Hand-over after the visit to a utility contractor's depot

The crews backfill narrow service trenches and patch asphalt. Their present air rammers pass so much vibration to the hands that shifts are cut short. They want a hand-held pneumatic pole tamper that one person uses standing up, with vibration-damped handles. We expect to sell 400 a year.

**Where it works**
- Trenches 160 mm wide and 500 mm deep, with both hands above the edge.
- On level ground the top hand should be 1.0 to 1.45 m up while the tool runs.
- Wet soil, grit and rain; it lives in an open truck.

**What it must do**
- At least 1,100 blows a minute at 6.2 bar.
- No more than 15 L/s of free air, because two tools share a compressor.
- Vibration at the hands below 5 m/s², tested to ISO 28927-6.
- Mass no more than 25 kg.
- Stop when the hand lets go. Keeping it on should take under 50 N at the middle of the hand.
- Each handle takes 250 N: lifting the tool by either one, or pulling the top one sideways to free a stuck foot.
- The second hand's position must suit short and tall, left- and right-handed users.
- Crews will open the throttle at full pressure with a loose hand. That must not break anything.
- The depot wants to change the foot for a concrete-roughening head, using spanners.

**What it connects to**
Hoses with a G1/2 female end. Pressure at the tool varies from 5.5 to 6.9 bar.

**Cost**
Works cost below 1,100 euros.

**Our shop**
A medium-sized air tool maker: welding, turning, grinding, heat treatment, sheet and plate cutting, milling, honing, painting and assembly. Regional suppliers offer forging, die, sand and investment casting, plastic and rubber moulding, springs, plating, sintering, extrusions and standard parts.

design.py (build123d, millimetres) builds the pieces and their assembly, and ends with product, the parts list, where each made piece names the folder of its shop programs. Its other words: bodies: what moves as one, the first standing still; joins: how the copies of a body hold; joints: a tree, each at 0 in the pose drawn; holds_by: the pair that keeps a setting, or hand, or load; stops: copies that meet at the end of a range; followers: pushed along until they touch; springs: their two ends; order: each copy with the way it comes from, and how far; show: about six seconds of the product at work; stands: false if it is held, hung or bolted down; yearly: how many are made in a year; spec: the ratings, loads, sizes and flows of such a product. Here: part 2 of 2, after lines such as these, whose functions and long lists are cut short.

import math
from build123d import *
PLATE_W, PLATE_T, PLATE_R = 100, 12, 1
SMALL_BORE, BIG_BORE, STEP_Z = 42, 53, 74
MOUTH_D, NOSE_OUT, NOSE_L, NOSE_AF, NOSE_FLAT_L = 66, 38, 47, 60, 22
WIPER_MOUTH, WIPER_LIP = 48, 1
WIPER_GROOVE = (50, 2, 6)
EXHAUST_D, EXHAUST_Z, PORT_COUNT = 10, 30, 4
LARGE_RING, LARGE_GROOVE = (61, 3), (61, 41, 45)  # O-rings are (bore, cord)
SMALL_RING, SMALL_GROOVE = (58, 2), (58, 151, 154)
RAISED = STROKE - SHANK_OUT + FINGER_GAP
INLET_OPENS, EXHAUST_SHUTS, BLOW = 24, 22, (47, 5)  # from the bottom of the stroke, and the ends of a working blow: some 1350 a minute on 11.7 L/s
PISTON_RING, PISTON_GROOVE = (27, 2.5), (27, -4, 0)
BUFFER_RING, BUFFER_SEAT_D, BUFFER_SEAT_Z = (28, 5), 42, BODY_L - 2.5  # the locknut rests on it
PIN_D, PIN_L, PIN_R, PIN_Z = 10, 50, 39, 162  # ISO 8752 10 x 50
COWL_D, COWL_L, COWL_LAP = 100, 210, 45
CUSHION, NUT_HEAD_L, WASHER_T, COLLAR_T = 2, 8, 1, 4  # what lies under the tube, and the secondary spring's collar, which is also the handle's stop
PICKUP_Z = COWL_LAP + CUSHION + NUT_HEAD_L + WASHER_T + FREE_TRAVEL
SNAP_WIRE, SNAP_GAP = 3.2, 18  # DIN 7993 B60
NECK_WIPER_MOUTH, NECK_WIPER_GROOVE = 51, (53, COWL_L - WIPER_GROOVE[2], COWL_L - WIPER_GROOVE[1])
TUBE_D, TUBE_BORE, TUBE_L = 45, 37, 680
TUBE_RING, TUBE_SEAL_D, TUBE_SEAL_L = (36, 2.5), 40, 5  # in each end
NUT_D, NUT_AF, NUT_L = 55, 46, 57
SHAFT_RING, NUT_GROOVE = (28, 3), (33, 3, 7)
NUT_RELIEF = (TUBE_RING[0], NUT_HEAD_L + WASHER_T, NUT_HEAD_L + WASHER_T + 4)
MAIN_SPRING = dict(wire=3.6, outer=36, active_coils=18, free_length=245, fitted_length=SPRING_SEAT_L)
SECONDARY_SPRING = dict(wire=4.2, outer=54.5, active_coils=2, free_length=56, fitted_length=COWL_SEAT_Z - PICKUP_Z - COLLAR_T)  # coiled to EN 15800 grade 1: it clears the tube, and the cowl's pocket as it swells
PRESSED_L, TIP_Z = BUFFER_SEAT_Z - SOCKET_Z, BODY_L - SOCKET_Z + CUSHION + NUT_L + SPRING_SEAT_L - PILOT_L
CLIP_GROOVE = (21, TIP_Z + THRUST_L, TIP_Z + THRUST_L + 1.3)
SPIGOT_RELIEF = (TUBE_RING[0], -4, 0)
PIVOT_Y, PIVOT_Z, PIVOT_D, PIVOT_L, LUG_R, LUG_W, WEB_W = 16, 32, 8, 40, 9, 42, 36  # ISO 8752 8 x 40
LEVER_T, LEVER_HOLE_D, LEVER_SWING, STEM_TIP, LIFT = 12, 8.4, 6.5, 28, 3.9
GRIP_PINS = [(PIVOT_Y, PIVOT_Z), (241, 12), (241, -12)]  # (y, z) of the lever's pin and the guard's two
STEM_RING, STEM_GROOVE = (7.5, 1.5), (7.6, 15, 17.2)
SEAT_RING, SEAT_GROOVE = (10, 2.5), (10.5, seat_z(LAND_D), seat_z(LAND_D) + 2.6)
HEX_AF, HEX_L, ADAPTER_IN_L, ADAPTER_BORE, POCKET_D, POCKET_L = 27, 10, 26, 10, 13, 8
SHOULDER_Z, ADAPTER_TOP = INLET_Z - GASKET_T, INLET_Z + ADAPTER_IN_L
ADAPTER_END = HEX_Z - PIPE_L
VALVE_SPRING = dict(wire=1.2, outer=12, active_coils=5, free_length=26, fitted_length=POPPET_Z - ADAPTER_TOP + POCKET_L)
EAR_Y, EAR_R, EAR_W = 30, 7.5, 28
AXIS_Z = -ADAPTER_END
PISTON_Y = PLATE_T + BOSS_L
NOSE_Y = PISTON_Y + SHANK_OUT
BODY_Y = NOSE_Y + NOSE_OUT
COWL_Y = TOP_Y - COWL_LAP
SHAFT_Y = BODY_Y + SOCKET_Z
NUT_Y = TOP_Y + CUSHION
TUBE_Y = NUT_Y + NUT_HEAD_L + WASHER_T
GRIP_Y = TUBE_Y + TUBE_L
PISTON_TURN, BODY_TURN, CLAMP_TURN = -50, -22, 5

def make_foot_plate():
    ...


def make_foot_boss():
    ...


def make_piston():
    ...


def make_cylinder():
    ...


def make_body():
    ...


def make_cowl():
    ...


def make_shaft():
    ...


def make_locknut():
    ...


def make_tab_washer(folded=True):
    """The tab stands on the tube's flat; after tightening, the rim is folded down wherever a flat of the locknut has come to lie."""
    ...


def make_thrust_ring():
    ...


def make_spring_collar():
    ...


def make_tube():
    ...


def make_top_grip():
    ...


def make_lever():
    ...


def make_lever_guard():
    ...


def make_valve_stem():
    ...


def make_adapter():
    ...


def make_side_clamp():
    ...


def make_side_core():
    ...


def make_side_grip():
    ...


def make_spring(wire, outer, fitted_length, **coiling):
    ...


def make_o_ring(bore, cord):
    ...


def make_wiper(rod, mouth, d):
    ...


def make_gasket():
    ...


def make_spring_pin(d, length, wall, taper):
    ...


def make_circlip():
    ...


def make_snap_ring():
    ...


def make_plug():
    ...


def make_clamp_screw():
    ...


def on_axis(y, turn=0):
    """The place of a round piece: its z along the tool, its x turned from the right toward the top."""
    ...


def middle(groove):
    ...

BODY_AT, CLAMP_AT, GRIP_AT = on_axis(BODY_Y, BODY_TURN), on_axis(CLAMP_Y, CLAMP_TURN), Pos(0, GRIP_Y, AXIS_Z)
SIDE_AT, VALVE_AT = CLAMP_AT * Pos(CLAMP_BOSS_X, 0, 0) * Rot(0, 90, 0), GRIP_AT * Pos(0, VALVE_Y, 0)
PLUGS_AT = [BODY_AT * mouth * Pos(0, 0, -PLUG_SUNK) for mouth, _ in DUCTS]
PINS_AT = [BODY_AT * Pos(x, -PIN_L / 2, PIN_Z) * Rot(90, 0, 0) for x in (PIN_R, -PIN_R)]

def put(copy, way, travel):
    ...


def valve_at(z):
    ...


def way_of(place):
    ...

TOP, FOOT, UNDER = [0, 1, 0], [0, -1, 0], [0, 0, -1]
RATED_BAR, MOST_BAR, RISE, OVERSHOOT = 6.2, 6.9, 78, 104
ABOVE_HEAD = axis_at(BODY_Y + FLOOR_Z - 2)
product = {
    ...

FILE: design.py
    "order": [
        {"put": ["Body-1"]},
        *[put(f"Plug-{k + 1}", way_of(place), 15) for k, place in enumerate(PLUGS_AT)],
        put("Centre shaft-1", TOP, 45),
        put("Buffer O-ring-1", TOP, 320),
        {"group": "nut", "steps": [{"put": ["Locknut-1"]}, put("Shaft O-ring-1", FOOT, 15)]},
        put("@nut", TOP, 320),
        put("Tab washer-1", TOP, 320),
        put("Tube O-ring-1", TOP, 320),
        put("Main spring-1", TOP, 250),
        put("Thrust ring-1", TOP, 30),
        put("Circlip-1", TOP, 15),
        {"group": "foot", "steps": [{"put": ["Foot plate-1"]}, put("Foot boss-1", TOP, 20)]},
        {"group": "striker", "steps": [{"put": ["Cylinder-1"]}, put("Wiper seal-1", FOOT, 15), put("Large O-ring-1", TOP, 125), put("Small O-ring-1", TOP, 15),
                                       put("Piston-1", TOP, 260), put("Piston O-ring-1", FOOT, 50), put("@foot", FOOT, 50)]},
        put("@striker", FOOT, 130),
        put("Handle tube-1", TOP, 300),
        {"group": "cowl", "steps": [{"put": ["Cowl-1"]}, put("Secondary spring-1", FOOT, 210), put("Spring collar-1", FOOT, 160), put("Snap ring-1", FOOT, 160), put("Cowl wiper-1", TOP, 15)]},
        put("@cowl", TOP, 750),
        *[put(f"Cowl pin-{k + 1}", way_of(place), 70) for k, place in enumerate(PINS_AT)],
        put("Side clamp-1", TOP, 340),
        put("Clamp screw-1", way_of(SIDE_AT), 60),
        {"group": "side grip", "steps": [{"put": ["Side grip core-1"]}, put("Side grip-1", way_of(SIDE_AT), 180)]},  # moulded on, not pushed on
        put("@side grip", way_of(SIDE_AT), 30),
        {"group": "stem", "steps": [{"put": ["Valve stem-1"]}, put("Seat O-ring-1", [0, 0, 1], 60), put("Stem O-ring-1", [0, 0, 1], 20)]},
        {"group": "throttle", "steps": [{"put": ["Top grip-1"]}, put("@stem", UNDER, 90), put("Valve spring-1", UNDER, 50), put("Sealing ring-1", UNDER, 10),
                                        put("Inlet adapter-1", UNDER, 35), put("Lever-1", [0, 0, 1], 40), put("Pivot pin-1", [1, 0, 0], 60),
                                        put("Lever guard-1", TOP, 30), put("Pivot pin-2", [1, 0, 0], 60), put("Pivot pin-3", [1, 0, 0], 60), put("Tube O-ring-2", FOOT, 60)]},
        put("@throttle", TOP, 60),
    ],
    "show": [
        {"move": {"squeeze": LEVER_SWING}, "seconds": 0.6},
        {"move": {"rise.slide": OVERSHOOT}, "seconds": 0.6},
        {"move": {"rise.slide": RISE}, "seconds": 0.3},
        *[{"move": {"stroke.slide": to - RAISED}, "seconds": 0.3} for to in BLOW * 6],
        {"move": {"squeeze": 0, "stroke.slide": 0}, "seconds": 0.4},
        {"move": {"rise.slide": 0}, "seconds": 0.7},
    ],

    "spec": {
        "size": [None, 1270, None],
        "grams": 22500,
        "mates": [["Inlet adapter-1", "G1/2"]],
        "loads": [*[{"in": copy, "bar": MOST_BAR} for copy in ("Cylinder-1", "Body-1", "Handle tube-1", "Top grip-1")],
                  {"on": "Side grip core-1", "newtons": 250, "way": TOP}, {"joint": "squeeze", "newtons": 100}],
        "work": [{"drive": "squeeze", "by": "hand", "out": "poppet", "travel": 3, "newtons": 150}],
        "flows": [
            {"of": "air", "bar": RATED_BAR, "in": valve_at(ADAPTER_END + 3), "out": ABOVE_HEAD, "open": {"squeeze": LEVER_SWING}, "shut": {"squeeze": 0}, "bore": 8},
            {"of": "air", "bar": RATED_BAR, "in": ABOVE_HEAD, "out": [0, NOSE_Y + EXHAUST_Z, AXIS_Z + MOUTH_D / 2 - 3], "open": {"stroke.slide": BLOW[1] - RAISED}, "shut": {"stroke.slide": INLET_OPENS - RAISED}, "bore": 8},
        ],
    },
}

if __name__ == "__main__":
    tube_ring, plug, cowl_pin = make_o_ring(*TUBE_RING), make_plug(), make_spring_pin(PIN_D, PIN_L, 2, 2.2)
    pivot_pin = make_spring_pin(PIVOT_D, PIVOT_L, 1.5, 1.8)
    assembly = Compound(children=[
        on_axis(0) * make_foot_plate(),  # Foot plate-1
        on_axis(PLATE_T, 90) * make_foot_boss(),  # Foot boss-1
        on_axis(PISTON_Y, PISTON_TURN) * make_piston(),  # Piston-1
        on_axis(PISTON_Y + middle(PISTON_GROOVE)) * make_o_ring(*PISTON_RING),  # Piston O-ring-1
        on_axis(NOSE_Y) * make_cylinder(),  # Cylinder-1
        on_axis(NOSE_Y) * make_wiper(SMALL_BORE, WIPER_MOUTH, WIPER_GROOVE[0]),  # Wiper seal-1
        on_axis(NOSE_Y + middle(LARGE_GROOVE)) * make_o_ring(*LARGE_RING),  # Large O-ring-1
        on_axis(NOSE_Y + middle(SMALL_GROOVE)) * make_o_ring(*SMALL_RING),  # Small O-ring-1
        BODY_AT * make_body(),  # Body-1
        *[place * plug for place in PLUGS_AT],  # Plug

        on_axis(SHAFT_Y) * make_shaft(),  # Centre shaft-1
        on_axis((BODY_Y + BUFFER_SEAT_Z + NUT_Y) / 2) * make_o_ring(*BUFFER_RING),  # Buffer O-ring-1
        on_axis(NUT_Y + middle(NUT_GROOVE)) * make_o_ring(*SHAFT_RING),  # Shaft O-ring-1
        on_axis(NUT_Y) * make_locknut(),  # Locknut-1
        on_axis(NUT_Y + NUT_HEAD_L) * make_tab_washer(),  # Tab washer-1
        on_axis(NUT_Y + middle(NUT_RELIEF)) * tube_ring,  # Tube O-ring-1
        on_axis(GRIP_Y + middle(SPIGOT_RELIEF)) * tube_ring,  # Tube O-ring-2
        on_axis(NUT_Y + NUT_L) * make_spring(**MAIN_SPRING),  # Main spring-1
        on_axis(SHAFT_Y + TIP_Z) * make_thrust_ring(),  # Thrust ring-1
        on_axis(SHAFT_Y + CLIP_GROOVE[1]) * make_circlip(),  # Circlip-1
        on_axis(TUBE_Y) * make_tube(),  # Handle tube-1
        on_axis(COWL_Y, BODY_TURN) * make_cowl(),  # Cowl-1
        on_axis(COWL_Y + PICKUP_Z + COLLAR_T) * make_spring(**SECONDARY_SPRING),  # Secondary spring-1
        on_axis(COWL_Y + PICKUP_Z) * make_spring_collar(),  # Spring collar-1
        on_axis(COWL_Y + PICKUP_Z - SNAP_WIRE / 2) * make_snap_ring(),  # Snap ring-1
        on_axis(COWL_Y + COWL_L) * Rot(180, 0, 0) * make_wiper(TUBE_D, NECK_WIPER_MOUTH, NECK_WIPER_GROOVE[0]),  # Cowl wiper-1
        *[place * cowl_pin for place in PINS_AT],  # Cowl pin
        CLAMP_AT * make_side_clamp(),  # Side clamp-1
        CLAMP_AT * Pos(EAR_W / 2, EAR_Y, 0) * Rot(0, 90, 0) * make_clamp_screw(),  # Clamp screw-1
        SIDE_AT * make_side_core(),  # Side grip core-1
        SIDE_AT * make_side_grip(),  # Side grip-1
        GRIP_AT * make_top_grip(),  # Top grip-1
        GRIP_AT * Plane.YZ.offset(-LEVER_T / 2).location * make_lever(),  # Lever-1
        GRIP_AT * Plane.YZ.offset(-LEVER_T / 2).location * make_lever_guard(),  # Lever guard-1
        *[GRIP_AT * Pos(PIVOT_L / 2, y, z) * Rot(0, 90, 90) * pivot_pin for y, z in GRIP_PINS],  # Pivot pin
        VALVE_AT * make_valve_stem(),  # Valve stem-1
        VALVE_AT * Pos(0, 0, middle(STEM_GROOVE)) * make_o_ring(*STEM_RING),  # Stem O-ring-1
        VALVE_AT * Pos(0, 0, middle(SEAT_GROOVE)) * make_o_ring(*SEAT_RING),  # Seat O-ring-1
        VALVE_AT * Pos(0, 0, ADAPTER_TOP - POCKET_L) * make_spring(**VALVE_SPRING),  # Valve spring-1
        VALVE_AT * Pos(0, 0, SHOULDER_Z) * make_gasket(),  # Sealing ring-1
        VALVE_AT * make_adapter(),  # Inlet adapter-1
    ])
